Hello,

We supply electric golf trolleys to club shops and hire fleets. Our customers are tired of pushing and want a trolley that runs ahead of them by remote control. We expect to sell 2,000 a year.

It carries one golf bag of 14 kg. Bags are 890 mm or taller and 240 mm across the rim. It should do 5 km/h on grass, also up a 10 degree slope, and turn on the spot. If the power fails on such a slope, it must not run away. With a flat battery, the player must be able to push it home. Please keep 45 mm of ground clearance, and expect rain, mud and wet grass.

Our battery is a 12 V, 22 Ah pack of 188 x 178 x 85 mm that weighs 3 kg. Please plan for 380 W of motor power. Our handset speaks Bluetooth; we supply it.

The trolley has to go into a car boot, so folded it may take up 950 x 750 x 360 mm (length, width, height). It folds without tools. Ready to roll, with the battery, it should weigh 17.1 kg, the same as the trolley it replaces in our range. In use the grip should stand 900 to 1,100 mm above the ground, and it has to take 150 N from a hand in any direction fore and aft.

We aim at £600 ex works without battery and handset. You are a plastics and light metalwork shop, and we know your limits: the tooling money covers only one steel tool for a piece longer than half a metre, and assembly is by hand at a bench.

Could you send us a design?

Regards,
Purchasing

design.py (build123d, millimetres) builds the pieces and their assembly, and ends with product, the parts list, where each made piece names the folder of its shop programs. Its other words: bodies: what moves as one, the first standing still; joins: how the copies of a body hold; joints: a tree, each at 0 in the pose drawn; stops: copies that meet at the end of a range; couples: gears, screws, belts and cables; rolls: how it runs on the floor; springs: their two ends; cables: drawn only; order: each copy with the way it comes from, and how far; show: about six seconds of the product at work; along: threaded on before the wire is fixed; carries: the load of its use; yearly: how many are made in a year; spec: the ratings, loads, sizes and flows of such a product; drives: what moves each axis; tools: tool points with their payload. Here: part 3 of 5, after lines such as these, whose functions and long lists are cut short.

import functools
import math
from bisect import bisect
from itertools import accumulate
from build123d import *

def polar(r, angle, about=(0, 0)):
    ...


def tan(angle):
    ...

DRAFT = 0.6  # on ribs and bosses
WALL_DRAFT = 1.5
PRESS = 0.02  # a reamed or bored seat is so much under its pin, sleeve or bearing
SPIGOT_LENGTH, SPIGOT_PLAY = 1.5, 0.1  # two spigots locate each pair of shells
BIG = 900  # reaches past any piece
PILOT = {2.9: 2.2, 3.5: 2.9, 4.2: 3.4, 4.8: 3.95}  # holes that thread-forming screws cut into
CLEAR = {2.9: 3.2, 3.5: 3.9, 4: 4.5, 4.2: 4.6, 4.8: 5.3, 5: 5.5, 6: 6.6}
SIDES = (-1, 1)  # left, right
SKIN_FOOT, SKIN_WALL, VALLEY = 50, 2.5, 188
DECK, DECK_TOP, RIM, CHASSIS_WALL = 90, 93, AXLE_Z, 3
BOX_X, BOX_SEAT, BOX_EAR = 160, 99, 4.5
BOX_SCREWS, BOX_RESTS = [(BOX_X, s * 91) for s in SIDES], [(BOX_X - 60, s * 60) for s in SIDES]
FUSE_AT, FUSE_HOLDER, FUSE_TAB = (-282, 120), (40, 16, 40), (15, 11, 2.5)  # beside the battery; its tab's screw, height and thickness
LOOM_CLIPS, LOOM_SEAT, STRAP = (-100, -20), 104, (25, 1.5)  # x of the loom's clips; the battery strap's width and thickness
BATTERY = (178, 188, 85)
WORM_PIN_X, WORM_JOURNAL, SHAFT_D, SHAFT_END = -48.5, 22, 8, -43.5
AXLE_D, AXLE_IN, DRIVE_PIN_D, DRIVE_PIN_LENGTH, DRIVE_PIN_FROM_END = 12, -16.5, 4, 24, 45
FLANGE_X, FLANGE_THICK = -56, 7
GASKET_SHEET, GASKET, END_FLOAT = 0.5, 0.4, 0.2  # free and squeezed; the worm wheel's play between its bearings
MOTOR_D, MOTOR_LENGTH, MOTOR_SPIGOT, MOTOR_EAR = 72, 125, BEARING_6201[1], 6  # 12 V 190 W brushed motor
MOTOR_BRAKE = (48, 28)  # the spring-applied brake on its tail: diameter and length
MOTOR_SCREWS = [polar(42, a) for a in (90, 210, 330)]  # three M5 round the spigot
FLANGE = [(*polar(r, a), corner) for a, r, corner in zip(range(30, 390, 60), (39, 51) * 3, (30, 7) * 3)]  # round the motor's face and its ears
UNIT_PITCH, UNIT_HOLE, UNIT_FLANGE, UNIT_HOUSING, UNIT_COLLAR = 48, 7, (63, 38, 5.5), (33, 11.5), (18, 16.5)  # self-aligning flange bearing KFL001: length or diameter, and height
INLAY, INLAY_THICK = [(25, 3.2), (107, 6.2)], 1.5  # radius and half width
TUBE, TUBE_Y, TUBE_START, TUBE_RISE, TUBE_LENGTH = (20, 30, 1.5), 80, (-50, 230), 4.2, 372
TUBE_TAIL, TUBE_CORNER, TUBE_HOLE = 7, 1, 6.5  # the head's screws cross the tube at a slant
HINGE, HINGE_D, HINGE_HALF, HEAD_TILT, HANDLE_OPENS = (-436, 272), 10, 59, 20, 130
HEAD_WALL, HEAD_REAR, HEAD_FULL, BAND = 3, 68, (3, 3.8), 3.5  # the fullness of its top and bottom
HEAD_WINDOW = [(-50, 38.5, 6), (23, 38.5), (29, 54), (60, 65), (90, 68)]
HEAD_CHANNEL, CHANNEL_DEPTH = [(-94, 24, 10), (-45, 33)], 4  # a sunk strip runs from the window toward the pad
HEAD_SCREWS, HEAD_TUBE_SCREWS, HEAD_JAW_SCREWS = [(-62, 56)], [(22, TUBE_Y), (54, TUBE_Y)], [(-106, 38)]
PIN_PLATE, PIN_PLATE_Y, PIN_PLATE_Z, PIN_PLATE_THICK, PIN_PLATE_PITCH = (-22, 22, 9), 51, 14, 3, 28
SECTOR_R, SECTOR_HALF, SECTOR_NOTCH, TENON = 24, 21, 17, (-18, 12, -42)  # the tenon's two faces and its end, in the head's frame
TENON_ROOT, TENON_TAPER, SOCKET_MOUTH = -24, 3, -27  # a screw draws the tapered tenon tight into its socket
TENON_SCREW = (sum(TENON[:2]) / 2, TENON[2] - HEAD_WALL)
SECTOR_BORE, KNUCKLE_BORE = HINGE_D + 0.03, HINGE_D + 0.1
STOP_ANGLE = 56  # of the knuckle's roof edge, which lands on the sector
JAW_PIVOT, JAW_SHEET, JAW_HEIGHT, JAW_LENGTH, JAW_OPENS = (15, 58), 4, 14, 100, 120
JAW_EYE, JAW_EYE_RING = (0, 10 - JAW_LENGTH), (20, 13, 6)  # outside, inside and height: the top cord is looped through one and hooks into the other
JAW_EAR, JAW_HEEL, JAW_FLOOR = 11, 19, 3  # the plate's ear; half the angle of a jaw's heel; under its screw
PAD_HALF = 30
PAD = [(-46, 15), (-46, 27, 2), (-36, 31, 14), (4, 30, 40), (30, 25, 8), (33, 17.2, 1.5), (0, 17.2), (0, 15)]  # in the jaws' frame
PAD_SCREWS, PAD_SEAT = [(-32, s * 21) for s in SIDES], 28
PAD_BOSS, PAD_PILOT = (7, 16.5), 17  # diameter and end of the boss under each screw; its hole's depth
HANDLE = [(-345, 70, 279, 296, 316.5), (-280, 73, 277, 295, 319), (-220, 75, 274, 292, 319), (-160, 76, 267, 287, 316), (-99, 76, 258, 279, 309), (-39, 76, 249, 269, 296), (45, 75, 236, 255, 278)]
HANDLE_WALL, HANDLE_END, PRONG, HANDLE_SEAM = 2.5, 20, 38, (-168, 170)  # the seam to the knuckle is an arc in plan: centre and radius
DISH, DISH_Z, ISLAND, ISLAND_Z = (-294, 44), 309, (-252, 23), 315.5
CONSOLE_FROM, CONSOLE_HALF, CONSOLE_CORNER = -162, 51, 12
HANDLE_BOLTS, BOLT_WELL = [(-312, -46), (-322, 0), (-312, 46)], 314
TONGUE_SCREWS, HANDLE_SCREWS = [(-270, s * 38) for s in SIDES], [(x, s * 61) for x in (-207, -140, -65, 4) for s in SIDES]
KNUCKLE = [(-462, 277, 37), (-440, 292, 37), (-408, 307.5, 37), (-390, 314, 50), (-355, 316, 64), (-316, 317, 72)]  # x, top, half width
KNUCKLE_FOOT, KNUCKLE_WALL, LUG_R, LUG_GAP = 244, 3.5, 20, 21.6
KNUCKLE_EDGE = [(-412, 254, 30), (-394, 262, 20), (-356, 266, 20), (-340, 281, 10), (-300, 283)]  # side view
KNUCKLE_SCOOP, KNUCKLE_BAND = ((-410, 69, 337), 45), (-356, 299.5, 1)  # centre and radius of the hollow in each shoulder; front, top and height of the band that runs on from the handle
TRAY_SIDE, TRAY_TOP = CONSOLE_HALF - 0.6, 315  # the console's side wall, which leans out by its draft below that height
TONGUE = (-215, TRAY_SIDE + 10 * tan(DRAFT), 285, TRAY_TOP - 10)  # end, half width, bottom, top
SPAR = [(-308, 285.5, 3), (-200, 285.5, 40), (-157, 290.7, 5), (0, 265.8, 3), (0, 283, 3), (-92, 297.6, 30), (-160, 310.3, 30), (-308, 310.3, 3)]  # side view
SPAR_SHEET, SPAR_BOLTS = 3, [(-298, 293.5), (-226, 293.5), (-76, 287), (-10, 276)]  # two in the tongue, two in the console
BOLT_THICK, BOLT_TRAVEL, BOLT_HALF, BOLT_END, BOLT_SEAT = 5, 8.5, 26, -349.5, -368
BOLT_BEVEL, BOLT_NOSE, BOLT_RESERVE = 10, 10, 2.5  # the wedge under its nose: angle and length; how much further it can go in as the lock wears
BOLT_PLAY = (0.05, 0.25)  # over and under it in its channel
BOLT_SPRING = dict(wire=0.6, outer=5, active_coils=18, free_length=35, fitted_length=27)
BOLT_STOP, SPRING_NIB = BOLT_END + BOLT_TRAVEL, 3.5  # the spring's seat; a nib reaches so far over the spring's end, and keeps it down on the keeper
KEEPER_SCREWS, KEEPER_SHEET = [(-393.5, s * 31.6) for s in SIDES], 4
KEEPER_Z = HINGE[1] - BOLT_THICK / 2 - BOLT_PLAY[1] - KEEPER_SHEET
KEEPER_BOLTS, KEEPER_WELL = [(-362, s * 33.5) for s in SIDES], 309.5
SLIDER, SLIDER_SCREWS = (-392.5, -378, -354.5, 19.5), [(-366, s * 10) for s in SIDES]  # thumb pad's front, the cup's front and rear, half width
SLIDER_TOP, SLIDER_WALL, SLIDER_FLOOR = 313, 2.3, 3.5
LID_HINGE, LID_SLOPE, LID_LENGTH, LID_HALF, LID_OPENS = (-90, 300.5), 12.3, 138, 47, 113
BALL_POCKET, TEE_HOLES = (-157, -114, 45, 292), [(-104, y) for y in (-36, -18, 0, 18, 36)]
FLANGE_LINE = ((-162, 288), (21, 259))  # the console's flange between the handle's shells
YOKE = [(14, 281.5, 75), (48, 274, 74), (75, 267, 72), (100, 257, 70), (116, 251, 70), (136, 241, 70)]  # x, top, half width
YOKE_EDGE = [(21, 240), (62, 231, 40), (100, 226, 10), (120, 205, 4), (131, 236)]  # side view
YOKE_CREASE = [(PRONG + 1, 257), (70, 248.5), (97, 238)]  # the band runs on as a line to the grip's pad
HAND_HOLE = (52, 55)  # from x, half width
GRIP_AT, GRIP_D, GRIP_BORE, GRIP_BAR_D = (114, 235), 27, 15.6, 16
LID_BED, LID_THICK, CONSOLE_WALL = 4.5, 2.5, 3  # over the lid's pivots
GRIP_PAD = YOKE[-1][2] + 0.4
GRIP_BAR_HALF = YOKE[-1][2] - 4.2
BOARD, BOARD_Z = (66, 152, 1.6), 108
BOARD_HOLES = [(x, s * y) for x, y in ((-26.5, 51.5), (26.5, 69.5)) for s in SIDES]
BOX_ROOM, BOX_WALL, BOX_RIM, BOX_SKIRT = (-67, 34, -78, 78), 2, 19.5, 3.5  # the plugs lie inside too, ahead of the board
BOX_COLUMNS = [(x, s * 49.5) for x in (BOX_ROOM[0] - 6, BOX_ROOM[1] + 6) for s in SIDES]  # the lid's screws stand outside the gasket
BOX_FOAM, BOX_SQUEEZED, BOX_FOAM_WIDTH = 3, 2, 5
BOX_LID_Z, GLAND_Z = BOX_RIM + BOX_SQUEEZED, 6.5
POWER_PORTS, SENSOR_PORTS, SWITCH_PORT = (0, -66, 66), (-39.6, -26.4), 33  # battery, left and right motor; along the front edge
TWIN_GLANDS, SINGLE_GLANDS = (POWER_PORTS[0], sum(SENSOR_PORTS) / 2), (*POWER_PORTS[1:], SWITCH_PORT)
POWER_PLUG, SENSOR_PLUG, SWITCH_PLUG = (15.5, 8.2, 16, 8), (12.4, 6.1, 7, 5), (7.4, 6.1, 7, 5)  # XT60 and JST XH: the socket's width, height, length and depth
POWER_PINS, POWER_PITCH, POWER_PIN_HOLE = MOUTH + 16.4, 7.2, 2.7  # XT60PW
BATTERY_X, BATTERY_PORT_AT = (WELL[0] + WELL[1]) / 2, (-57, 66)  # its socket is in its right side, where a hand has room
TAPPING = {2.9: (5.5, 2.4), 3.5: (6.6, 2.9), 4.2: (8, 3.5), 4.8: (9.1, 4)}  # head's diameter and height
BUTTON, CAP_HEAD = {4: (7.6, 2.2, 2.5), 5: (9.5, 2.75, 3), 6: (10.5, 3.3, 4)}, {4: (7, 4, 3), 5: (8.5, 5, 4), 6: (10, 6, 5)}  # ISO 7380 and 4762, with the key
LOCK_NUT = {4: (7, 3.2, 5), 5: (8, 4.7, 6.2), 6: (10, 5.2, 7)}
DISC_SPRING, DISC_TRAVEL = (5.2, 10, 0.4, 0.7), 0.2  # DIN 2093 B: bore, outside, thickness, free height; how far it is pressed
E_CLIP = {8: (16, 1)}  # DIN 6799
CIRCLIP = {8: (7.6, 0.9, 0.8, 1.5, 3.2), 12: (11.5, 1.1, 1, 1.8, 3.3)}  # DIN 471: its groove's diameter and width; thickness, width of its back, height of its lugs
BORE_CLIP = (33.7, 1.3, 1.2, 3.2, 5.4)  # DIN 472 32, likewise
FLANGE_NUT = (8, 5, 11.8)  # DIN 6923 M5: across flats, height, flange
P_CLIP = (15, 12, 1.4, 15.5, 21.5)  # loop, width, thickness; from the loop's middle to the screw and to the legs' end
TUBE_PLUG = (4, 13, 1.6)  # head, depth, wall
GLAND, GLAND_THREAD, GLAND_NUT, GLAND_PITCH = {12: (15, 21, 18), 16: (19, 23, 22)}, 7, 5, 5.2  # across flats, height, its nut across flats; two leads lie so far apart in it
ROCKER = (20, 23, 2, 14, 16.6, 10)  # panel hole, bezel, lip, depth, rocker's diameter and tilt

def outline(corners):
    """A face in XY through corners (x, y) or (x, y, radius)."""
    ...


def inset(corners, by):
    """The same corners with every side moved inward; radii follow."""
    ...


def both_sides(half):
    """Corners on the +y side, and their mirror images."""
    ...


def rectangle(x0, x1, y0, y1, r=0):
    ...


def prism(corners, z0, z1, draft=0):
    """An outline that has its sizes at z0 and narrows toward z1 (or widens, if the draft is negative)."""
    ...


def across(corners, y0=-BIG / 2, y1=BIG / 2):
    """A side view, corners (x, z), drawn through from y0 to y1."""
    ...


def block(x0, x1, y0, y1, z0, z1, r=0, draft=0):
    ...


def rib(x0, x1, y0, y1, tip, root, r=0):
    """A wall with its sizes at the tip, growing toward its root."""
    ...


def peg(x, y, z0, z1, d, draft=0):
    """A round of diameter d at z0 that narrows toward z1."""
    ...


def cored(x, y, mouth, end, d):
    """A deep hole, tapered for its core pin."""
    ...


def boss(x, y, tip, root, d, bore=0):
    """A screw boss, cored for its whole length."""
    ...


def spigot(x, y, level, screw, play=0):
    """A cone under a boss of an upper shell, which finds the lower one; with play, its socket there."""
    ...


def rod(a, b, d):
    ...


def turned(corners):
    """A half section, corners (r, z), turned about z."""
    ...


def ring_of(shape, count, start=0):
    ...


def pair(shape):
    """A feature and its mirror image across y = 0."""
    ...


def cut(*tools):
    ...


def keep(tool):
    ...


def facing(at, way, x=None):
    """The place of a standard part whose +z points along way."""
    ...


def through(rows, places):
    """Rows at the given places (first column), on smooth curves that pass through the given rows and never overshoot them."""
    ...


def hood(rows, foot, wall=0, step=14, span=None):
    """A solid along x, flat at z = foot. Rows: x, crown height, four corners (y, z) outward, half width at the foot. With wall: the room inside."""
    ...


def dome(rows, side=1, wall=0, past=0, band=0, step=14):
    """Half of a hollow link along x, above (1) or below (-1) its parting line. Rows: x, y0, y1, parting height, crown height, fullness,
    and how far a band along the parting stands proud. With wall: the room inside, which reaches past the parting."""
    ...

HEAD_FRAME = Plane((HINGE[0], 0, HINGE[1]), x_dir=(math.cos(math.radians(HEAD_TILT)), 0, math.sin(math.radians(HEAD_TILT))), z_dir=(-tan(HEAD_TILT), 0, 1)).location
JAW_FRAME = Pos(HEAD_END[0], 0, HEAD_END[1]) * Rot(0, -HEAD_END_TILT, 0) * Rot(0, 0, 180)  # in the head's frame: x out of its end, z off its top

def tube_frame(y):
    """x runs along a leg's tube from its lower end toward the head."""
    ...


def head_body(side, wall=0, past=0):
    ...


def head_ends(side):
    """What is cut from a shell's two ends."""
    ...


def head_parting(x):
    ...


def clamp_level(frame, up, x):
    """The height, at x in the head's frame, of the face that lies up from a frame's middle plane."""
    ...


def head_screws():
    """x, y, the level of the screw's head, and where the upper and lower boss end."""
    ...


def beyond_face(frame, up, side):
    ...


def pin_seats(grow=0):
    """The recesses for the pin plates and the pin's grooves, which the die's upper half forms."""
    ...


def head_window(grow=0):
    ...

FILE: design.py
def head_channel(grow=0):
    """All that lies above the sunk strip's floor."""
    return prism(inset(both_sides(HEAD_CHANNEL), -grow), -30, 25, -3).cut(head_body(1, CHANNEL_DEPTH + grow, 10))


def head_top_moulding():
    tube = HEAD_FRAME.inverse() * tube_frame(0)
    with BuildPart() as top:
        add(head_body(1))
        cut(head_body(1, HEAD_WALL, 1))
        inside = pin_seats(HEAD_WALL) + [head_channel(HEAD_WALL), prism(inset(both_sides(HEAD_WINDOW), -3.6), 25, -17, DRAFT) & block(-70, 21, -60, 60, 25, -17, 0, DRAFT)]
        inside += [boss(k * PIN_PLATE_PITCH / 2, s * PIN_PLATE_Y, 0, PIN_PLATE_Z - 1, 7.4) for k in SIDES for s in SIDES]
        for x, y, _, tip, _ in head_screws():
            post = boss(x, y, tip, 30, 10, PILOT[4.8])
            inside.append(post & beyond_face(tube, TUBE[1] / 2, 1) if x > 0 else post & beyond_face(JAW_FRAME, JAW_SHEET / 2, 1) if x < -90 else post)
        inside += [spigot(x, s * y, head_parting(x), 4.8).cut(peg(x, s * y, 0, -50, PILOT[4.8] + 0.15)) for x, y in HEAD_SCREWS for s in SIDES]
        inside += [boss(at.X, at.Y, at.Z - 8, 0, PAD_BOSS[0]) & beyond_face(JAW_FRAME, PAD_BOSS[1], 1) for x, y in PAD_SCREWS for at in [(JAW_FRAME * Pos(x, y, PAD_BOSS[1] + 1.5)).position]]
        inside.append(rib(-129, -126.8, -80, 80, -70, 0) & beyond_face(JAW_FRAME, JAW_SHEET / 2, 1))
        add([s for f in inside for s in (f & head_body(1, HEAD_WALL / 2, 10)).solids()])
        cut(*head_ends(1), head_window(), head_channel(), *pin_seats())
        cut(*[peg(k * PIN_PLATE_PITCH / 2, s * PIN_PLATE_Y, -1, PIN_PLATE_Z + 1, PILOT[3.5]) for k in SIDES for s in SIDES])
    return top.part


def make_head_top():
    """The pad's screws stand at a slant, so their holes are drilled."""
    with BuildPart() as top:
        add(head_top_moulding())
        cut(*[JAW_FRAME * peg(x, y, PAD_SEAT, PAD_SEAT - PAD_PILOT, PILOT[2.9]) for x, y in PAD_SCREWS])
    return top.part


def head_wells(grow=0):
    return [peg(x, y, seat + grow, -110, 10 + 2 * grow, -DRAFT) for x, y, seat, *_ in head_screws()] + [peg(TENON_SCREW[0], 0, TENON_SCREW[1] + grow, -110, 10.5 + 2 * grow, -DRAFT)]


def make_head_bottom():
    tube = HEAD_FRAME.inverse() * tube_frame(0)
    x0, x1, _ = TENON
    with BuildPart() as bottom:
        add(head_body(-1))
        cut(head_body(-1, HEAD_WALL, 1))
        (a, _), _, _, (b, _) = tenon(-PRESS, SOCKET_MOUTH)
        socket = across([(a, SOCKET_MOUTH), (a + 43 * tan(TENON_TAPER), -70), (b - 43 * tan(TENON_TAPER), -70), (b, SOCKET_MOUTH)]) & block(-50, 50, -SECTOR_HALF - 0.5, SECTOR_HALF + 0.5, SOCKET_MOUTH, -70, 0, DRAFT)
        inside = [block(x0 - 3, x1 + 3, -SECTOR_HALF - 3.2, SECTOR_HALF + 3.2, SOCKET_MOUTH, -70, 0, -DRAFT).cut(socket), peg(TENON_SCREW[0], 0, TENON[2], -70, 16, -DRAFT)]
        inside += pair(rib(x0 - 2.6, x0 - 0.4, 23, 100, -34, -70)) + pair(rib(x1 + 1, 55, 21.5, 23.7, -50, -90))
        for x, y, seat, _, tip in head_screws():
            post = peg(x, y, tip, -110, 15, -DRAFT)
            post = post & beyond_face(tube, -TUBE[1] / 2, -1) if x > 0 else post & beyond_face(JAW_FRAME, -JAW_SHEET / 2, -1) if x < -90 else peg(x, y, seat + 3, -110, 15, -DRAFT).fuse(peg(x, y, tip, seat, 10, -DRAFT))
            inside.append(post)
        inside += [rib(-121, -118.8, -80, 80, -40, -110) & beyond_face(JAW_FRAME, -JAW_SHEET / 2, -1), rib(54, 56.2, -58, 58, -45, -100)]
        add([s for f in inside for s in (f & head_body(-1, HEAD_WALL / 2, 10)).solids()])
        cut(*head_ends(-1), *head_wells())
        cut(*[peg(x, y, seat - 1, 0, CLEAR[4.8]) for x, y, seat, *_ in head_screws()], peg(TENON_SCREW[0], 0, TENON_SCREW[1] - 1, TENON[2] + 1, CLEAR[5]))
        cut(*[spigot(x, s * y, head_parting(x), 4.8, SPIGOT_PLAY) for x, y in HEAD_SCREWS for s in SIDES])
        cut(*[peg(x, y, seat + 3, tip + 2, 9, -DRAFT) for x, y, seat, _, tip in head_screws() if (x, abs(y)) not in HEAD_SCREWS])  # a level floor in each slanted boss
    return bottom.part


def make_pin_plate():
    """Its two ribs hold the hinge pin down in its groove."""
    x0, x1, half = PIN_PLATE
    with BuildPart() as plate:
        add(block(x0, x1, -half, half, 0, PIN_PLATE_THICK, 2, 3))
        add([rib(-4.6, 4.6, y - 1.2, y + 1.2, HINGE_D / 2 - PIN_PLATE_Z, 0) for y in (-4.5, 4.5)])
        with Locations(*[(k * PIN_PLATE_PITCH / 2, 0, PIN_PLATE_THICK) for k in SIDES]):
            CounterBoreHole(CLEAR[3.5] / 2, 3.6, 1.2)
    return plate.part


def tenon(grow=0, top=TENON_ROOT):
    """Corners (x, z) of the sector's tenon in the head's frame, from that height to its end."""
    x0, x1, end = TENON
    by = lambda z: (TENON_ROOT - z) * tan(TENON_TAPER) - grow
    return [(x0 + by(top), top), (x0 + by(end), end), (x1 - by(end), end), (x1 - by(top), top)]


def sector_section():
    """In side view about the hinge: a ledge and a horn as stops, a notch for each end of the swing, and a tenon.
    In the open notch the bolt's wedge lies on a slope, and presses the knuckle against the horn: no play is left."""
    x0, x1, end = TENON
    tilted = lambda x, z, r=0: (*polar(math.hypot(x, z), math.degrees(math.atan2(z, x)) + HEAD_TILT), r)
    opened = lambda r, aside: polar(aside, HANDLE_OPENS + 90, polar(r, HANDLE_OPENS))
    slope = lambda r: opened(r, (SECTOR_NOTCH + BOLT_NOSE - r) * tan(BOLT_BEVEL) - BOLT_THICK / 2)
    horn, ledge, floor = STOP_ANGLE + HANDLE_OPENS, KEEPER_Z - HINGE[1], SECTOR_NOTCH - BOLT_RESERVE - 0.5
    with BuildSketch() as section:
        Circle(SECTOR_R)
        add(outline([polar(20, horn), (*polar(42, horn), 1), (*polar(43, horn + 11), 2), *[tilted(x, z, 1.5) for x, z in tenon()], (34, -13, 2), (34, ledge, 1), (20, ledge)]))
        with Locations((SECTOR_NOTCH + 10, 0)):
            Rectangle(20, BOLT_THICK + 0.3, mode=Mode.SUBTRACT)
        add(outline([(*slope(floor), 0.8), slope(SECTOR_R + 1), opened(SECTOR_R + 1, BOLT_THICK / 2 + 0.8), (*opened(floor, BOLT_THICK / 2 + 0.8), 0.8)]), mode=Mode.SUBTRACT)
        Circle(SECTOR_BORE / 2, mode=Mode.SUBTRACT)
        add(outline([tilted(x0 + 4, -13, 2), tilted(x0 + 4.5, end + 9, 2), tilted(x1 - 4.5, end + 9, 2), tilted(x1 - 4, -13, 2)]), mode=Mode.SUBTRACT)
        add(outline([(*polar(9.5, 172), 1.5), (*polar(20.5, 158), 1.5), (*polar(21.5, 196), 4), (*polar(24, 226), 1.5), (*polar(9.5, 222), 1.5)]), mode=Mode.SUBTRACT)
        add(outline([(*polar(9.5, 30), 1.5), (*polar(21, 24), 1.5), (*polar(25.5, 64), 18), (*polar(21, 104), 1.5), (*polar(9.5, 98), 1.5), (*polar(11.5, 64), 8)]), mode=Mode.SUBTRACT)
    return section.sketch


def make_lock_sector():
    with BuildPart() as sector:
        extrude(sector_section(), SECTOR_HALF, both=True)
        cut(rod((TENON_SCREW[0], TENON[2] - 1, 0), (TENON_SCREW[0], TENON[2] + 10, 0), 5).rotate(Axis.Z, HEAD_TILT))  # M5
    return sector.part

def make_jaw_plate():
    """In the jaws' frame. A jaw's heel runs round an ear, between two shoulders."""
    u, v = JAW_PIVOT
    inner = (JAW_FRAME.inverse() * Pos(HEAD_JAW_SCREWS[0][0], 0, clamp_level(JAW_FRAME, 0, HEAD_JAW_SCREWS[0][0]))).position.X
    with BuildPart() as plate:
        with BuildSketch(Plane.XY.offset(-JAW_SHEET / 2)):
            add(outline(both_sides([(-46, 48, 5), (0.5, 48), (0.5, v + 10), polar(17, JAW_OPENS + JAW_HEEL, JAW_PIVOT), JAW_PIVOT, (*polar(18, -JAW_HEEL, JAW_PIVOT), 1.5), (u + 10, v - 18, 8), (u - 6, v - 28, 8)])))
            with Locations(*[(u, s * v) for s in SIDES]):
                Circle(JAW_EAR)
                Circle(CLEAR[5] / 2, mode=Mode.SUBTRACT)
            with Locations(*[(inner, s * HEAD_JAW_SCREWS[0][1]) for s in SIDES]):
                SlotOverall(9.6, CLEAR[4.8], mode=Mode.SUBTRACT)
        extrude(amount=JAW_SHEET, dir=(0, 0, 1))
    return plate.part


def jaw_arm():
    end = JAW_EYE[1] + JAW_EYE_RING[1] / 2 + 0.5
    return [(-8, 6), (-9.5, -30, 20), (-7, end, 3), (4.5, end, 3), (2, -50, 150), (10, -6)]


def jaw_hollow():
    return prism(inset([(-8.3, -3), *jaw_arm()[1:-1], (10.4, -3)], 2.6), JAW_HEIGHT - 3, -1, -DRAFT).cut(peg(0, 0, -2, JAW_HEIGHT, 2 * JAW_EAR - 1.6, -DRAFT))


def make_bag_jaw():
    """It stands on the jaw plate, folded along -y, and opens toward +x. Its heel hangs beside the plate's ear."""
    with BuildPart() as jaw:
        add([prism(jaw_arm(), 0, JAW_HEIGHT, DRAFT), peg(0, 0, 0, JAW_HEIGHT, 2 * JAW_EAR, DRAFT), peg(*JAW_EYE, 0, JAW_EYE_RING[2], JAW_EYE_RING[0], WALL_DRAFT)])
        cut(jaw_hollow(), peg(*JAW_EYE, 0, JAW_EYE_RING[2], JAW_EYE_RING[1], -WALL_DRAFT), peg(0, 0, JAW_FLOOR, JAW_HEIGHT + 1, 15, -DRAFT))
        heel = lambda r: [polar(r, -JAW_HEEL), polar(JAW_EAR + 5, -JAW_HEEL), polar(JAW_EAR + 5, JAW_HEEL), polar(r, JAW_HEEL)]
        add([prism(heel(JAW_EAR - 2), 0, 3), prism(heel(JAW_EAR + 1), 0, 1 - JAW_SHEET)])
        with Locations((0, 0, JAW_FLOOR)):
            Hole(CLEAR[5] / 2)
    return jaw.part


def make_head_pad():
    """In the jaws' frame; it lies on the head's top and cushions the bag."""
    with BuildPart() as pad:
        add(across(PAD, -PAD_HALF - 5, PAD_HALF + 5))
        keep(prism(rectangle(-45, 32, -PAD_HALF, PAD_HALF, 14), 15, 40, 8))
        cut(JAW_FRAME.inverse() * head_body(1).cut(head_ends(1)[0]))
        cut(*[peg(x, y, PAD_SEAT, z, d) for x, y in PAD_SCREWS for z, d in ((40, TAPPING[2.9][0] + 0.6), (0, CLEAR[2.9]))])
    return pad.part


# ---------------------------------------------------------------- handle


def boxy(rows, shoulder=16):
    """Rows for hood() of a flat top with rounded shoulders."""
    return [(x, top, half * 0.45, top, half * 0.74, top, half - 2, top - 1, half - 1.3, top - shoulder, half) for x, top, half in rows]


@functools.cache
def knuckle_body(wall=0):
    return hood(boxy(KNUCKLE), KNUCKLE_FOOT, wall, step=7)


def seam_round(grow=0):
    """All that lies behind the seam between knuckle and handle."""
    return peg(HANDLE_SEAM[0], 0, 296, 330, 2 * (HANDLE_SEAM[1] + grow), -1).fuse(peg(HANDLE_SEAM[0], 0, 296, 230, 2 * (HANDLE_SEAM[1] + grow), 1))


def tongue(wall=0):
    end, half, bottom, top = TONGUE
    return block(-339 + 2 * wall, end - wall, -half + wall, half - wall, top - wall, bottom - 15 * bool(wall), 6 - wall, -DRAFT)


def knuckle_nose(wall=0):
    x, z = HINGE
    return across([(x - 40, z - 40), (x - LUG_R + 1 + wall, z - 40), (x - LUG_R + 3 + wall, z + 40), (x - 40, z + 40)])


def knuckle_under():
    """All that lies under the knuckle's lower edge."""
    x, z = HINGE
    return across([(x - 40, z - 5), (x, z - 5), (x + 4, z - LUG_R + 0.5), *KNUCKLE_EDGE, (-300, 230), (x - 40, 230)]).cut(rod((x, -90, z), (x, 90, z), 2 * LUG_R))


def knuckle_gap():
    """Between the lugs; its slanted end is the edge that lands on the sector."""
    x, z = HINGE
    return across([polar(20, STOP_ANGLE, HINGE), polar(60, STOP_ANGLE, HINGE), (x - 40, z + 60), (x - 40, z - 35), (x + 11, z - 35)], -LUG_GAP - 0.05, LUG_GAP + 0.05)


def tongue_mouth(wall):
    return block(-345, -325, -44 + wall, 44 - wall, TONGUE[3] - wall, TONGUE[2] - 15, 0, -DRAFT)


def knuckle_scoops(grow=0):
    at, r = KNUCKLE_SCOOP
    return pair(Solid.make_sphere(r + grow, Plane(at, z_dir=(1, 0, 0))))


@functools.cache
def knuckle_room(wall):
    return knuckle_body(wall).cut(seam_round(wall + 0.5), knuckle_nose(wall), *knuckle_scoops(wall)).fuse(tongue(wall), tongue_mouth(wall))


def slider_window():
    pad, _, rear, half = SLIDER
    return block(pad - BOLT_RESERVE - 0.3, rear + BOLT_TRAVEL + 0.3, -half - 0.5, half + 0.5, 305, 325, 2, -DRAFT)


def keeper_wells(grow=0):
    return [peg(x, y, KEEPER_WELL - grow, 325, 7.4 + grow, -3) for x, y in KEEPER_BOLTS]


def knuckle_pins():
    return [cored(x, y, TONGUE[2], TONGUE[3], PILOT[4.8]) for x, y in HANDLE_BOLTS + TONGUE_SCREWS] + [peg(x, y, KEEPER_WELL + 0.5, HINGE[1] - 5, CLEAR[4], -DRAFT) for x, y in KEEPER_BOLTS]


def spring_seat(root):
    """The cross wall that the bolt's spring presses on, and that ends the bolt's travel."""
    return rib(BOLT_STOP, BOLT_STOP + 2.4, -23, 23, KEEPER_Z + KEEPER_SHEET + 0.2, root)


def make_knuckle():
    x, z = HINGE
    level, keeper = z + BOLT_THICK / 2 + BOLT_PLAY[0], KEEPER_Z + KEEPER_SHEET
    side = across([(x - 30, 245), (x + 24, 245), (x + 26, level), (-345, level), (-335, TONGUE[2] + 0.5), (TONGUE[0], TONGUE[2] + 0.5), (TONGUE[0], 330), (x - 30, 330)])
    inside = [block(x - 30, TONGUE[0], min(s * (LUG_GAP + 0.7), s * (LUG_GAP + 3)), max(s * (LUG_GAP + 0.7), s * (LUG_GAP + 3)), 245, 330, 0, -DRAFT) & side for s in SIDES]
    inside += [rib(x + 28, x + 30.5, -23, 23, level + 0.3, 330), spring_seat(330)]
    inside += pair(rib(-392, -330, TONGUE[1] - 3.1, TONGUE[1] - 0.5, TONGUE[2] + 0.5, 330))  # the tongue's sides run on to the outer walls
    inside += [boss(a, b, keeper, 330, 9.4, PILOT[4.8]) for a, b in KEEPER_SCREWS] + [boss(a, b, keeper, 330, 9.4) for a, b in KEEPER_BOLTS]
    inside += [boss(a, b, TONGUE[2], 330, 9.6) for a, b in HANDLE_BOLTS + TONGUE_SCREWS]
    with BuildPart() as knuckle:
        add(knuckle_body())
        add(knuckle_body(-KNUCKLE_BAND[2]) & block(KNUCKLE_BAND[0], -300, -BIG, BIG, KNUCKLE_BAND[1], KNUCKLE_FOOT + 5, 0, -WALL_DRAFT))
        cut(seam_round(0.5), knuckle_nose(), *knuckle_scoops())
        add(tongue())
        cut(knuckle_room(KNUCKLE_WALL).cut(*inside))
        cut(knuckle_under())
        add(spring_seat(TONGUE[2] - 1))  # it reaches below the lower edge
        add(rib(BOLT_STOP - SPRING_NIB, BOLT_STOP + 1, -1.2, 1.2, level + 0.3, 330) & knuckle_body(KNUCKLE_WALL / 2))
        cut(knuckle_gap(), slider_window(), *keeper_wells())
        cut(rod((x, -50, z), (x, 50, z), KNUCKLE_BORE), *knuckle_pins(), *spar_holes(SPAR_BOLTS[:2]))
    return knuckle.part


def spar_holes(bolts):
    return [rod((x, s * (TRAY_SIDE - 5), z), (x, s * BIG, z), CLEAR[5]) for s in SIDES for x, z in bolts]


def make_handle_spar():
    """Flat, in side view. Two of them carry the hand's load from the console to the knuckle."""
    with BuildPart() as spar:
        with BuildSketch():
            add(outline(SPAR))
            with Locations(*SPAR_BOLTS):
                Circle(CLEAR[5] / 2, mode=Mode.SUBTRACT)
        extrude(amount=SPAR_SHEET, dir=(0, 0, 1))
    return spar.part


def make_lock_bolt():
    """In plan. Its spring lies in the slot at its rear."""
    nose, shoulder, slot = HINGE[0] + SECTOR_NOTCH, HINGE[0] + 26.5 + BOLT_RESERVE, BOLT_SPRING["outer"] / 2 + 0.25
    with BuildPart() as bolt:
        with BuildSketch():
            add(outline(both_sides([(nose, 20, 1), (shoulder, 20), (shoulder, BOLT_HALF, 2), (BOLT_END, BOLT_HALF, 2), (BOLT_END, slot), (BOLT_SEAT, slot)])))
            add(outline(rectangle(shoulder + 8, BOLT_SEAT - 9, -16, 16, 4)), mode=Mode.SUBTRACT)  # saves weight
            with Locations(*SLIDER_SCREWS):
                Circle(2, mode=Mode.SUBTRACT)  # M4
        extrude(amount=BOLT_THICK, dir=(0, 0, 1))
        cut(across([(nose, 0), (nose + BOLT_NOSE, 0), (nose, BOLT_NOSE * tan(BOLT_BEVEL))]))
    return bolt.part


def make_bolt_keeper():
    with BuildPart() as keeper:
        with BuildSketch():
            add(outline(both_sides([(HINGE[0] + 28.5, 28, 2), (-395, 38, 4), (-356, 38.5, 4), (-343, 26, 2)])))
            for places, d in ((KEEPER_SCREWS, 4.8), (KEEPER_BOLTS, 4)):
                with Locations(*places):
                    Circle(CLEAR[d] / 2, mode=Mode.SUBTRACT)
        extrude(amount=KEEPER_SHEET, dir=(0, 0, 1))
    return keeper.part


def slider_cup(wall=0):
    _, front, rear, half = SLIDER
    return block(front + wall, rear - wall, -half + wall, half - wall, SLIDER_TOP + bool(wall), HINGE[1] + BOLT_THICK / 2 + SLIDER_FLOOR * bool(wall), 4 - wall, 1)


def make_lock_slider():
    """A finger cup behind a ribbed thumb pad."""
    pad, front, _, half = SLIDER
    with BuildPart() as slider:
        add(slider_cup())
        add(block(pad, front + 5, -half + 0.1, half - 0.1, SLIDER_TOP - 2.4, SLIDER_TOP, 2))
        add([block(x - 0.9, x + 0.9, -half + 3, half - 3, SLIDER_TOP, SLIDER_TOP + 1, 0, 15) for x in (pad + 2.5, pad + 6.5, pad + 10.5)])
        cut(slider_cup(SLIDER_WALL))
        with Locations(*[(x, y, SLIDER_TOP) for x, y in SLIDER_SCREWS]):
            Hole(CLEAR[4] / 2)
    return slider.part


@functools.cache
def handle_body(side, wall=0, past=0):
    rows = [(x, -half, half, mid, top if side > 0 else bottom, 4 if side > 0 else 2.8, 1.4) for x, half, bottom, mid, top in HANDLE]
    return dome(rows, side, wall, past, BAND * (side > 0), step=20)


def handle_parting(x):
    return through(HANDLE, [x])[0][3]


def flange_level(x):
    (x0, z0), (x1, z1) = FLANGE_LINE
    return z0 + (z1 - z0) * (x - x0) / (x1 - x0)


def by_flange(up, side):
    """All that lies above (1) or below (-1) the console's flange, up from its underside."""
    return across([(-400, flange_level(-400) + up), (200, flange_level(200) + up), (200, 280 + side * 150), (-400, 280 + side * 150)])


def handle_ends(side):
    """What is cut from a shell's two ends."""
    lean, x = side * tan(WALL_DRAFT), HANDLE_SEAM[0]
    front = block(-400, -300, -100, 100, 230, 330).cut(peg(x, 0, 296 - side * 40, 296 + side * 40, 2 * (HANDLE_SEAM[1] - 0.1), 1))
    return [front, across([(HANDLE_END + 50 * lean - 1, 209), (HANDLE_END - 50 * lean - 1, 309), (80, 309), (80, 209)])]


def dish(grow=0):
    """The hollow in the handle's top, round the badge's island."""
    (x, half), (island_x, island_half) = DISH, ISLAND
    hollow = prism(inset([(x, -half, half - 1), (-120, -half), (-120, half), (x, half, half - 1)], -grow * 0.55), DISH_Z - grow, 330, -30)
    return hollow.cut(prism(inset([(island_x, -island_half, island_half - 1), (-100, -island_half), (-100, island_half), (island_x, island_half, island_half - 1)], grow * 0.6), DISH_Z - grow, ISLAND_Z - grow, 25))


def console_window():
    return block(CONSOLE_FROM - 0.4, 90, -CONSOLE_HALF - 0.4, CONSOLE_HALF + 0.4, 330, 250, CONSOLE_CORNER + 1, -DRAFT)


def bolt_wells(grow=0):
    return [peg(x, y, BOLT_WELL - grow, 330, 10 + 2 * grow, -3) for x, y in HANDLE_BOLTS]


def make_handle_top():
    with BuildPart() as top:
        add(handle_body(1))
        cut(dish())
        inside = [boss(x, y, TONGUE[3], 330, 9.6) for x, y in HANDLE_BOLTS] + bolt_wells(HANDLE_WALL) + [rib(-266, -264.4, y - 8, y + 8, TONGUE[3], DISH_Z - 1) for y in (-34, 34)]
        inside += [boss(x, y, handle_parting(x) + 1, 330, 8.2, PILOT[4.2]) if x < CONSOLE_FROM else boss(x, y, flange_level(x) + 2, 330, 8.4, PILOT[4.2]) & by_flange(3, 1) for x, y in HANDLE_SCREWS]
        inside += pair(rib(LID_HINGE[0] - 3, LID_HINGE[0] + 3, CONSOLE_HALF, CONSOLE_HALF + 4, LID_HINGE[1] + 2.2, 330))  # over the lid's pivots
        cut(handle_body(1, HANDLE_WALL, 1).cut(dish(HANDLE_WALL)).cut(*inside))
        cut(*handle_ends(1), console_window(), *bolt_wells())
        add(pair(across([(x, handle_parting(x) + up) for x, up in ((HANDLE_END - 5, 0.2), (PRONG, 0.2), (PRONG - 1, 3), (HANDLE_END - 5, 3))], 74.6, 76.6)))  # the band runs on over the yoke
        cut(*[cored(x, y, TONGUE[3] - 1, BOLT_WELL + 1, CLEAR[4.8]) for x, y in HANDLE_BOLTS])
        add([spigot(x, y, handle_parting(x) + 1, 4.2).cut(peg(x, y, 330, 250, PILOT[4.2] + 0.15)) for x, y in HANDLE_SCREWS if x < CONSOLE_FROM])
    return top.part


def handle_screw_seat(x):
    return handle_parting(x) - 7


def handle_wells(grow=0):
    return [peg(x, y, handle_screw_seat(x) + grow, 220, 8.6 + 2 * grow, -DRAFT) for x, y in HANDLE_SCREWS] + [peg(x, y, TONGUE[2] - HANDLE_WALL + grow, 260, 10 + 2 * grow, -3) for x, y in TONGUE_SCREWS]


def make_handle_bottom():
    with BuildPart() as bottom:
        add(handle_body(-1))
        cut(handle_body(-1, HANDLE_WALL, 1))
        inside = handle_wells(HANDLE_WALL) + [rib(-318, -316.4, -45, 45, TONGUE[2], 260)]
        inside += [peg(x, y, handle_parting(x) + 1, handle_screw_seat(x), 9, -DRAFT) if x < CONSOLE_FROM else peg(x, y, handle_parting(x) + 3.5, handle_screw_seat(x), 9, -DRAFT) & by_flange(0, -1) for x, y in HANDLE_SCREWS]
        inside += [rib(x - 0.8, x + 0.8, -80, 80, handle_parting(x) - 9, 220) for x in (-245, -190, -90, -30)]
        add([s for f in inside for s in (f & handle_body(-1, HANDLE_WALL / 2, 4)).solids()])
        cut(*handle_ends(-1), *handle_wells())
        cut(*[peg(x, y, 220, 300, CLEAR[4.2]) for x, y in HANDLE_SCREWS], *[peg(x, y, 260, 300, CLEAR[4.8]) for x, y in TONGUE_SCREWS])
        cut(*[spigot(x, y, handle_parting(x) + 1, 4.2, SPIGOT_PLAY) for x, y in HANDLE_SCREWS if x < CONSOLE_FROM])
    return bottom.part


def make_badge():
    x, half = ISLAND
    with BuildPart() as badge:
        with BuildSketch():
            add(outline([(x + 7, -half + 5, half - 6), (CONSOLE_FROM - 6, -half + 5, 2), (CONSOLE_FROM - 6, half - 5, 2), (x + 7, half - 5, half - 6)]))
        extrude(amount=INLAY_THICK, dir=(0, 0, 1))
    return badge.part


LID_FRAME = Pos(LID_HINGE[0], 0, LID_HINGE[1]) * Rot(0, LID_SLOPE, 0)


@functools.cache
def yoke_body(wall=0):
    return hood(boxy(YOKE, 14), 200, wall, step=12)


def tray(wall=0):
    """The console's tray, which lies in the handle's window."""
    bed = lambda x: LID_HINGE[1] + LID_BED / math.cos(math.radians(LID_SLOPE)) - (x - LID_HINGE[0]) * tan(LID_SLOPE)
    side = [(-180, 200), (-180, 312), (-112, 308), (-96, 308), (-88, bed(-88)), (60, bed(60)), (60, 200)]
    plan = both_sides([(CONSOLE_FROM + 0.6, TRAY_SIDE, CONSOLE_CORNER), (HAND_HOLE[0] - 1, TRAY_SIDE, 4)])
    return prism(inset(plan, wall), TRAY_TOP, 245 - 10 * wall, -DRAFT) & across([(x, z - wall) for x, z in side])


def console_hollows(grow=0):
    """What the die's upper half forms: ball pocket, the trough for the lid's edge."""
    x0, x1, half, floor = BALL_POCKET
    out = [block(x0 + 1 - grow, x1 + grow, -half - grow, half + grow, floor - grow, 330, 7 + grow, -WALL_DRAFT)]
    out += [block(LID_HINGE[0] - 8.5 - grow, LID_HINGE[0] + 8 + grow, -LID_HALF - 0.4 - min(grow, 1.5), LID_HALF + 0.4 + min(grow, 1.5), LID_HINGE[1] - 6 - grow, 330, 1, -DRAFT)]
    return out


def console_trim():
    """Cut from below, and from above."""
    x, z = YOKE_EDGE[-1]
    under = across([(-200, flange_level(-200)), (YOKE_EDGE[0][0] - 0.5, flange_level(YOKE_EDGE[0][0] - 0.5)), *YOKE_EDGE, (150, z), (150, 190), (-200, 190)])
    return under, across([(x, z), (x - 7, z + 14, 12), (x - 26, z + 24), (x - 26, 290), (150, 290), (150, z)])


def hand_hole(grow=0):
    return block(HAND_HOLE[0] - grow, 170, -HAND_HOLE[1] - grow, HAND_HOLE[1] + grow, 290, 190, 12 + grow, -DRAFT * (-1 if grow else 1))


def yoke_front(wall=0):
    return across([(-10, 190), (HANDLE_END - 0.2 + wall, 190), (HANDLE_END + 1.2 + wall, 300), (-10, 300)])


def yoke_crease(side, deep=0.6):
    line = YOKE_CREASE + [(x, z + 1.6) for x, z in YOKE_CREASE[::-1]]
    return across(line, side * 60, side * BIG).cut(yoke_body(deep))


def tee_holes():
    return [peg(x, y, 310, 286, 5.3, 1) for x, y in TEE_HOLES]


def lid_notch():
    x, z = LID_HINGE
    return across([(x - 2.3, 320), (x - 2.1, z - 2.1, 2), (x + 2.1, z - 2.1, 2), (x + 2.3, 320)], -55, 55)


def grip_groove():
    """The grip's bar goes into the yoke from below."""
    (x, z), r = GRIP_AT, GRIP_BAR_D / 2 + 0.2
    return across([(x - r - 0.5, 190), (x - r, z + r, r - 0.1), (x + r, z + r, r - 0.1), (x + r + 0.5, 190)], -GRIP_BAR_HALF, GRIP_BAR_HALF)


def make_console():
    """The tray with ball and tee holders and the scorecard's bed, and the yoke that carries the grip."""
    x, z = GRIP_AT
    with BuildPart() as console:
        add(yoke_body().cut(yoke_front()))
        add(tray())
        add(pair(block(CONSOLE_FROM + 8, HANDLE_END + 2, CONSOLE_HALF - 2, 66, 230, 300, 0) & by_flange(3, -1)))
        cut(yoke_body(CONSOLE_WALL).cut(yoke_front(CONSOLE_WALL), hand_hole(CONSOLE_WALL + 1.2)))
        cut(tray(CONSOLE_WALL).cut(*console_hollows(CONSOLE_WALL)))
        add([peg(a, b, 290, 306, 8.6, -DRAFT) for a, b in TEE_HOLES])
        cut(*console_trim(), hand_hole(), *console_hollows())
        add(block(-141, -131, -1.5, 1.5, 314, BALL_POCKET[3] - 1, 1, -DRAFT))  # between the two balls
        add(pair(across([(x - 18, z, 5), (x - 6, z + 15, 4), (x + 16, z + 5, 10), (x + 5.6, z - 27, 3)], GRIP_PAD - 3.4, GRIP_PAD)))
        cut(*tee_holes(), *[peg(a, b, 240, 300, CLEAR[4.2]) for a, b in HANDLE_SCREWS if a > CONSOLE_FROM])
        cut(lid_notch(), *[yoke_crease(s) for s in SIDES])
        cut(grip_groove(), rod((x, -90, z), (x, 90, z), CLEAR[5]), *spar_holes(SPAR_BOLTS[2:]))
    return console.part


def make_scorecard_lid():
    """About its pivots, which lie in the console's notches under the handle's top."""
    with BuildPart() as lid:
        add(prism([(-3.2, -LID_HALF), (LID_LENGTH, -LID_HALF, 4), (LID_LENGTH, LID_HALF, 4), (-3.2, LID_HALF)], LID_BED, LID_BED + LID_THICK, 3))
        fillet(lid.edges().group_by(Axis.Z)[-1], 1)
        add(pair(across([(-2.8, -3, 2.6), (3.2, -3, 2.6), (6.5, LID_BED + 0.5), (-2.95, LID_BED + 0.5)]) & rib(-9, 9, LID_HALF - 3, LID_HALF - 0.15, -4, LID_BED + 1)))
        add(pair(rod((0, LID_HALF - 2, 0), (0, CONSOLE_HALF + 4, 0), 4)))
    return lid.part


def make_grip_sleeve():
    with BuildPart() as sleeve:
        with BuildSketch():
            Circle(GRIP_D / 2)
            Circle(GRIP_BORE / 2, mode=Mode.SUBTRACT)
        extrude(amount=HAND_HOLE[1] - 0.5, both=True)
    return sleeve.part


# ---------------------------------------------------------------- controller


def box_plan(grow=0):
    return inset(rectangle(*BOX_ROOM, 1.5), -grow)


def gland_seat(y):
    """On the box's front wall, parallel to its leaning inner face; z points out."""
    return Pos(BOX_ROOM[0], y, BOX_RIM) * Rot(0, -DRAFT, 0) * facing((-BOX_WALL, 0, GLAND_Z - BOX_RIM), (-1, 0, 0), (0, 1, 0))


def gland_holes():
    """What the mould's slide forms: a hole and a flat seat for each gland."""
    return [rod((BOX_ROOM[0] + 0.5, y, GLAND_Z), (-BIG, y, GLAND_Z), thread + 0.2).fuse(rod((BOX_ROOM[0], y, GLAND_Z), (-BIG, y, GLAND_Z), GLAND[thread][0] * 1.18) & gland_seat(y) * block(-50, 50, -50, 50, 0, BIG))
            for thread, places in ((16, TWIN_GLANDS), (12, SINGLE_GLANDS)) for y in places]


def column_cores():
    return [cored(x, y, BOX_SEAT - BOARD_Z - 1, BOX_LID_Z - 12, 3.6) for x, y in BOX_COLUMNS]


def make_controller_box():
    """A tub with no opening but the glands'. The board stands on four blind bosses."""
    floor = BOX_SEAT - BOARD_Z
    with BuildPart() as box:
        add(prism(box_plan(BOX_WALL), BOX_RIM, floor, -DRAFT))
        add(block(-7, 7, BOX_SCREWS[0][1] - 6, BOX_SCREWS[1][1] + 6, floor, floor + 3, 4, WALL_DRAFT))
        add([rib(BOX_COLUMNS[0][0], BOX_COLUMNS[-1][0], y - 0.8, y + 0.8, BOX_RIM - 2, floor) for _, y in BOX_COLUMNS[:2]] + [boss(x, y, BOX_LID_Z, floor, 6.4) for x, y in BOX_COLUMNS])
        cut(prism(box_plan(), BOX_RIM, floor + BOX_WALL, DRAFT))
        add([boss(x, y, 0, floor + 1, 6.4) for x, y in BOARD_HOLES] + [boss(0, y, floor + BOX_EAR, floor + 1, 9) for _, y in BOX_SCREWS])
        cut(*[peg(x, y, 1, floor + BOX_WALL, PILOT[2.9]) for x, y in BOARD_HOLES], *[cored(x, y, BOX_LID_Z, BOX_LID_Z - 9, PILOT[2.9]) for x, y in BOX_COLUMNS], *column_cores())
        cut(*[peg(0, y, floor - 1, floor + BOX_EAR, CLEAR[4.2]) for _, y in BOX_SCREWS], *gland_holes())
    return box.part


def box_lid_body(wall=0):
    """The lid's outside, or with wall the room in its skirt."""
    low, top = BOX_LID_Z - BOX_SKIRT, BOX_LID_Z + BOX_WALL - wall
    r, (x0, _), (x1, _) = 5.7 - wall, BOX_COLUMNS[0], BOX_COLUMNS[-1]
    return prism(box_plan(2 * BOX_WALL + 0.4 - wall), low, top, WALL_DRAFT).fuse(*[block(x0 - r, x1 + r, y - r, y + r, low, top, r - 0.5, WALL_DRAFT) for _, y in BOX_COLUMNS[:2]])


def make_controller_lid():
    """It lands on the box's four columns, which set the gasket's squeeze; its skirt sheds water past the joint."""
    with BuildPart() as lid:
        add(box_lid_body())
        cut(box_lid_body(BOX_WALL))
        with Locations(*[(x, y, BOX_LID_Z + BOX_WALL) for x, y in BOX_COLUMNS]):
            Hole(CLEAR[2.9] / 2)
    return lid.part


def make_box_gasket():
    with BuildPart() as gasket:
        with BuildSketch():
            add(outline(box_plan(BOX_WALL + 0.2)))
            add(outline(box_plan(BOX_WALL + 0.2 - BOX_FOAM_WIDTH)), mode=Mode.SUBTRACT)
        extrude(amount=BOX_FOAM, dir=(0, 0, 1))
    return gasket.part


def make_controller_board():
    with BuildPart() as board:
        with BuildSketch():
            RectangleRounded(*BOARD[:2], 2)
            with Locations(*BOARD_HOLES):
                Circle(CLEAR[2.9] / 2, mode=Mode.SUBTRACT)
            with Locations(*[(POWER_PINS, y + k * POWER_PITCH / 2) for y in POWER_PORTS for k in SIDES]):
                Circle(POWER_PIN_HOLE / 2, mode=Mode.SUBTRACT)
        extrude(amount=BOARD[2])
    return board.part


# ---------------------------------------------------------------- bought units


def keyed(wide, high, x0, x1):
    """A connector's section along x, with two bevels so that it goes in one way only."""
    w, h, key = wide / 2, high / 2, high / 3
    return Solid.extrude(Plane.YZ.offset(x0) * outline([(-w, -h), (w - key, -h), (w, key - h), (w, h - key), (w - key, h), (-w, h)]), (x1 - x0, 0, 0))


def socket(wide, high, long, deep):
    """Its mouth lies at x = 0 and faces -x."""
    with BuildPart() as part:
        Box(long, wide, high, align=(Align.MIN, Align.CENTER, Align.CENTER))
        cut(keyed(wide - 1.8, high - 1.8, 0, deep))
    return part.part


def plug(wide, high, long, deep):
    with BuildPart() as part:
        add([keyed(wide - 1.8 + 2 * PRESS, high - 1.8 + 2 * PRESS, 0, deep), keyed(wide, high, 0, 1 - long)])
    return part.part


def make_battery():
    long, wide, high = BATTERY
    with BuildPart() as pack:
        add(block(-long / 2, long / 2, -wide / 2, wide / 2, 0, high, 10))
        fillet(pack.edges().group_by(Axis.Z)[-1], 5)
        cut(Pos(BATTERY_PORT_AT[0], wide / 2, BATTERY_PORT_AT[1]) * Rot(0, 0, -90) * keyed(POWER_PLUG[0] - 1.8, POWER_PLUG[1] - 1.8, 0, POWER_PLUG[3]))
    return pack.part


def make_fuse_holder():
    """Its cap pulls off upward. A lead leaves each end."""
    (long, wide, high), (screw, level, thick) = FUSE_HOLDER, FUSE_TAB
    with BuildPart() as holder:
        add([block(-long / 2, long / 2, -wide / 2, wide / 2, 0, high / 2, 3), block(1 - long / 2, long / 2 - 1, 1 - wide / 2, wide / 2 - 1, high / 2, high, 3, 3)])
        add(block(-6, 6, 0, screw + 6, level, level + thick, 3))
        with Locations((0, screw, level + thick)):
            Hole(CLEAR[4.2] / 2)
    return holder.part


def make_motor_stator():
    """Steel can and magnets between two aluminium end housings; the brush caps and the Hall sensor are in the rear one, and the brake sits behind it."""
    r, back, brake, end = MOTOR_D / 2, -MOTOR_LENGTH, MOTOR_BRAKE[0] / 2, -MOTOR_LENGTH - MOTOR_BRAKE[1]
    with BuildPart() as stator:
        add(turned([(SHAFT_D / 2 + 0.05, 2.5), (MOTOR_SPIGOT / 2 - 0.02, 2.5), (MOTOR_SPIGOT / 2 - 0.02, 0), (r, 0), (r, -12), (r - 0.5, -12), (r - 0.5, -12.5), (r, -12.5), (r, back + 22.5), (r - 0.5, back + 22.5),
                    (r - 0.5, back + 22), (r, back + 22), (r, back, 6), (brake, back), (brake, end, 2), (0, end), (0, end + 14), (brake - 5, end + 14), (brake - 5, end + 20), (SHAFT_D / 2 + 0.05, end + 20), (SHAFT_D / 2 + 0.05, back + 20), (24.5, back + 20), (24.5, -14), (SHAFT_D / 2 + 0.05, -14)]))
        add(prism(FLANGE, -MOTOR_EAR, 0).cut(peg(0, 0, 1, -9, MOTOR_D - 4)))
        cut(*[peg(x, y, 1, -MOTOR_EAR - 1, CLEAR[5]) for x, y in MOTOR_SCREWS])
    return stator.part


def make_motor_rotor():
    back, face = -MOTOR_LENGTH, FLANGE_X - GASKET
    r, end = SHAFT_D / 2, SHAFT_END - face
    disc, tail = MOTOR_BRAKE[0] / 2 - 6, back - MOTOR_BRAKE[1]  # the brake's disc
    with BuildPart() as rotor:
        add(turned([(0, end), (r - 0.5, end), (r, end - 0.5), (r, -14.05), (8, -14.05), (8, -18), (24, -22), (24, back + 44), (12, back + 40), (12, back + 20.05), (r, back + 20.05), (r, tail + 19.95), (disc, tail + 19.95), (disc, tail + 14.05), (0, tail + 14.05)]))
        cut(rod((-9, 0, WORM_PIN_X - face), (9, 0, WORM_PIN_X - face), 3))
    return rotor.part


def make_outer_bearing_housing():
    """Its foot lies on z = 0. The ball race swivels in it, and follows the axle."""
    (long, wide, thick), (boss_d, high) = UNIT_FLANGE, UNIT_HOUSING
    with BuildPart() as housing:
        with BuildSketch() as flange:
            Circle(wide / 2)
            with Locations(*[(k * UNIT_PITCH / 2, 0) for k in SIDES]):
                Circle((long - UNIT_PITCH) / 2)
            make_hull(flange.edges())
        extrude(amount=thick)
        add(peg(0, 0, 0, high, boss_d))
        cut(peg(0, 0, 0, high, UNIT_COLLAR[0] + 0.1), *[peg(k * UNIT_PITCH / 2, 0, 0, thick, UNIT_HOLE) for k in SIDES])
    return housing.part


def make_outer_bearing_ring():
    """The inner ring; two grub screws in its collar hold it on the axle."""
    with BuildPart() as inner:
        add(Pos(0, 0, 1.5) * ring(AXLE_D, UNIT_COLLAR[0], UNIT_COLLAR[1] - 1.5, 0.4))
    return inner.part


def make_switch_body():
    hole, bezel, lip, depth, ball, _ = ROCKER
    r = hole / 2 - 0.15
    wing = across([(r - 1, -0.8), (r + 0.15, -0.8), (r + 0.15, -SKIN_WALL - 0.1), (r + 0.9, -SKIN_WALL - 0.4), (r - 0.2, 1 - depth), (r - 1, 1 - depth)], -2.5, 2.5) & peg(0, 0, 0, -depth, hole).fuse(peg(0, 0, -SKIN_WALL - 0.1, -depth, bezel))
    with BuildPart() as body:
        add([turned([(0, lip), (bezel / 2, lip, lip / 2), (bezel / 2, 0), (r, 0), (r, -depth), (0, -depth)]), *ring_of(wing, 2)])
        cut(Solid.make_sphere(ball / 2 + 0.2) & peg(0, 0, lip + 1, -ball / 2 + 1, bezel))
        add([block(-2.4, 2.4, s * 3.5 - 0.4, s * 3.5 + 0.4, -depth, -depth - 8) for s in SIDES])
    return body.part


def make_switch_rocker():
    _, _, lip, _, ball, tilt = ROCKER
    with BuildPart() as rocker:
        with Locations(Location((0, 0, 0), (tilt, 0, 0))):
            Sphere(ball / 2)
            with Locations((0, 0, -ball / 4)):
                Box(ball, ball, ball, align=(Align.CENTER, Align.CENTER, Align.MAX), mode=Mode.SUBTRACT)
            for s, align in ((1, Align.MIN), (-1, Align.MAX)):
                with Locations(Location((0, 0, lip - 0.2), (s * tilt, 0, 0))):
                    Box(2 * ball, 2 * ball, ball, align=(Align.CENTER, align, Align.MIN), mode=Mode.SUBTRACT)
    return rocker.part


# ---------------------------------------------------------------- standard parts


def hexagon(flats, z0, z1):
    return prism([polar(flats / math.sqrt(3), 60 * k) for k in range(6)], z0, z1)


def tapping_screw(d, length):
    head, high = TAPPING[d]
    with BuildPart() as screw:
        add(turned([(0, -length), (d / 10, -length), (d / 2, 0.8 * d - length), (d / 2, 0), (head / 2, 0), (head / 2, high, high * 0.45), (0, high)]))
        cut(*ring_of(block(-d * 0.45, d * 0.45, -d / 9, d / 9, high + 1, high * 0.4), 4)[:2])
    return screw.part


def button_screw(d, length):
    head, high, key = BUTTON[d]
    with BuildPart() as screw:
        with BuildSketch(Plane.XZ):
            with BuildLine():
                Polyline((head / 5, high), (0, high), (0, -length), (d / 2 - 0.5, -length), (d / 2, 0.5 - length), (d / 2, 0), (head / 2, 0), (head / 2, high * 0.2))
                ThreePointArc((head / 2, high * 0.2), (head * 0.38, high * 0.7), (head / 5, high))
            make_face()
        revolve(axis=Axis.Z)
        cut(hexagon(key, high * 0.35, high + 1))
    return screw.part


def cap_screw(d, length):
    head, high, key = CAP_HEAD[d]
    with BuildPart() as screw:
        add(turned([(0, -length), (d / 2 - 0.5, -length), (d / 2, 0.5 - length), (d / 2, 0), (head / 2, 0), (head / 2, high, 0.4), (0, high)]))
        cut(hexagon(key, high / 2, high + 1))
    return screw.part


def make_thumb_screw():
    """M5 x 10, with collar."""
    with BuildPart() as screw:
        add(turned([(0, -10), (2, -10), (2.5, -9.5), (2.5, 0), (5, 0), (5, 7.5), (10, 7.5, 0.5), (10, 11.5, 0.5), (0, 11.5)]))
    return screw.part


def lock_nut(d):
    flats, body, high = LOCK_NUT[d]
    with BuildPart() as nut:
        add([hexagon(flats, 0, body), peg(0, 0, body, high, flats * 0.94, 12)])
        cut(peg(0, 0, -1, high + 1, d))
    return nut.part


def ring(bore, outside, width, edge=0):
    """A washer, a bush or a bearing's ring, on z = 0."""
    with BuildPart() as part:
        with BuildSketch():
            Circle(outside / 2)
            Circle(bore / 2, mode=Mode.SUBTRACT)
        extrude(amount=width)
        if edge:
            chamfer(part.edges().filter_by(GeomType.CIRCLE), edge)
    return part.part


def bearing_rings(bore, outside, width, middle):
    return ring(bore, middle, width), ring(middle + 0.1, outside, width)


def e_clip(groove):
    outside, thick = E_CLIP[groove]
    with BuildPart() as clip:
        add(ring(groove, outside, thick))
        cut(prism([(0, -groove * 0.42), (groove * 0.4, -groove * 0.42), (outside, -groove * 0.1 - outside / 4), (outside, groove * 0.1 + outside / 4), (groove * 0.4, groove * 0.42), (0, groove * 0.42)], -1, 2))
    return clip.part


def circlip(shaft):
    groove, _, thick, back, lug = CIRCLIP[shaft]
    r = groove / 2
    with BuildPart() as clip:
        with BuildSketch():
            with Locations((0, 0.2 * back)):
                Circle(r + 0.8 * back)
            Rectangle(0.83 * shaft, r + lug, align=(Align.CENTER, Align.MAX))
            Circle(r + lug - 0.01, mode=Mode.INTERSECT)
            Circle(r, mode=Mode.SUBTRACT)
            Rectangle(0.23 * shaft, 2 * groove, align=(Align.CENTER, Align.MAX), mode=Mode.SUBTRACT)
            with Locations(*[polar(r + 0.6 * lug, s * 22 - 90) for s in SIDES]):
                Circle(0.75 * thick, mode=Mode.SUBTRACT)
        extrude(amount=thick)
    return clip.part

def make_bore_clip():
    groove, _, thick, back, lug = BORE_CLIP
    r, eyes = groove / 2, [polar(groove / 2 - lug / 2, s * 25 - 90) for s in SIDES]
    with BuildPart() as clip:
        with BuildSketch():
            Circle(r)
            with Locations((0, -0.2 * back)):
                Circle(r - 0.8 * back, mode=Mode.SUBTRACT)
            with Locations(*eyes):
                Circle(lug / 2 - 0.1)
                Circle(thick, mode=Mode.SUBTRACT)
            Rectangle(2 * back, groove, align=(Align.CENTER, Align.MAX), mode=Mode.SUBTRACT)
        extrude(amount=thick)
    return clip.part


def make_flange_nut():
    flats, high, flange = FLANGE_NUT
    with BuildPart() as nut:
        add([hexagon(flats, 0, high), turned([(0, 0), (flange / 2, 0), (flange / 2, 1), (flats / 2 - 0.1, 1.8), (0, 1.8)])])
        cut(peg(0, 0, -1, high + 1, 5))
    return nut.part


def make_p_clip():
    """Drawn shut. The loom runs along y, over the origin."""
    loop, wide, thick, screw, end = P_CLIP
    with BuildPart() as clip:
        with BuildSketch(Plane.XZ):
            with Locations((0, loop / 2 + thick)):
                Circle(loop / 2 + thick)
            Rectangle(end, 2 * thick, align=(Align.MIN, Align.MIN))
            with Locations((0, loop / 2 + thick)):
                Circle(loop / 2, mode=Mode.SUBTRACT)
        extrude(amount=wide / 2, both=True)
        with Locations((screw, 0, 2 * thick)):
            Hole(CLEAR[4.8] / 2)
    return clip.part


def gland(thread, leads, d):
    """Its seal lies on z = 0; the rubber insert has a hole for each lead."""
    flats, high, _ = GLAND[thread]
    with BuildPart() as body:
        add(turned([(0, -GLAND_THREAD), (thread / 2 - 0.7, -GLAND_THREAD), (thread / 2, 0.7 - GLAND_THREAD), (thread / 2, 0), (flats / 2 - 0.2, 0), (flats / 2 - 0.2, high, flats / 4), (0, high)]))
        add([hexagon(flats, 1, 5.5), hexagon(flats, 6.5, 0.64 * high)])
        cut(peg(0, 0, -GLAND_THREAD, 5.5, thread - 5), *[peg((k - (leads - 1) / 2) * GLAND_PITCH, 0, 0, high, d) for k in range(leads)])
    return body.part


def gland_nut(thread):
    with BuildPart() as nut:
        add(hexagon(GLAND[thread][2], 0, GLAND_NUT))
        cut(peg(0, 0, 0, GLAND_NUT, thread))
    return nut.part


def make_tube_plug():
    """The tube's end lies on z = 0; its ribs are drawn as fitted."""
    (head, deep, skin), (wide, high, wall) = TUBE_PLUG, TUBE
    section = lambda by, z0, z1: block(by - high / 2, high / 2 - by, by - wide / 2, wide / 2 - by, z0, z1, max(TUBE_CORNER - by, 0.5))
    with BuildPart() as plug:
        add([section(0, 0, head), section(wall + 1.2, 0, -deep), *[section(wall - 2 * PRESS, -deep * k / 4.6, 0.9 - deep * k / 4.6) for k in range(1, 5)]])
        cut(section(wall + 1.2 + skin, 0, -deep))
    return plug.part


def make_battery_strap():
    """Round the pack, and under the well's floor."""
    wide, thick = STRAP
    y, top, low = BATTERY[1] / 2, BATTERY[2], -CHASSIS_WALL
    loop = [(-y, low, 0.05), (y, low, 0.05), (y, top, 5), (-y, top, 5)]
    with BuildPart() as strap:
        with BuildSketch(Plane.YZ):
            add(outline(inset(loop, -thick)))
            add(outline(loop), mode=Mode.SUBTRACT)
        extrude(amount=wide / 2, both=True)
    return strap.part


def spring_pin(d, length):
    """ISO 8752, about its middle."""
    with BuildPart() as pin:
        add(Pos(0, 0, -length / 2) * ring(0.6 * d, d, length, d / 16))
        cut(block(-d * 0.06, d * 0.06, -d, 0, -length, length))
    return pin.part


def dowel(d, length):
    with BuildPart() as pin:
        Cylinder(d / 2, length, align=(Align.CENTER, Align.CENTER, Align.MIN))
        chamfer(pin.edges().filter_by(GeomType.CIRCLE), d / 12)
    return pin.part


def make_disc_spring():
    """Unloaded, with its outer edge on z = 0."""
    bore, outside, thick, high = DISC_SPRING
    with BuildPart() as disc:
        add(turned([(outside / 2, 0), (outside / 2, thick), (bore / 2, high), (bore / 2, high - thick)]))
    return disc.part


def make_flanged_bush():
    """10 x 12 x 7."""
    with BuildPart() as bush:
        add(turned([(5, -6), (5.55, -6), (6, -5.2), (6, 0), (9, 0), (9, 1), (5, 1)]))
    return bush.part
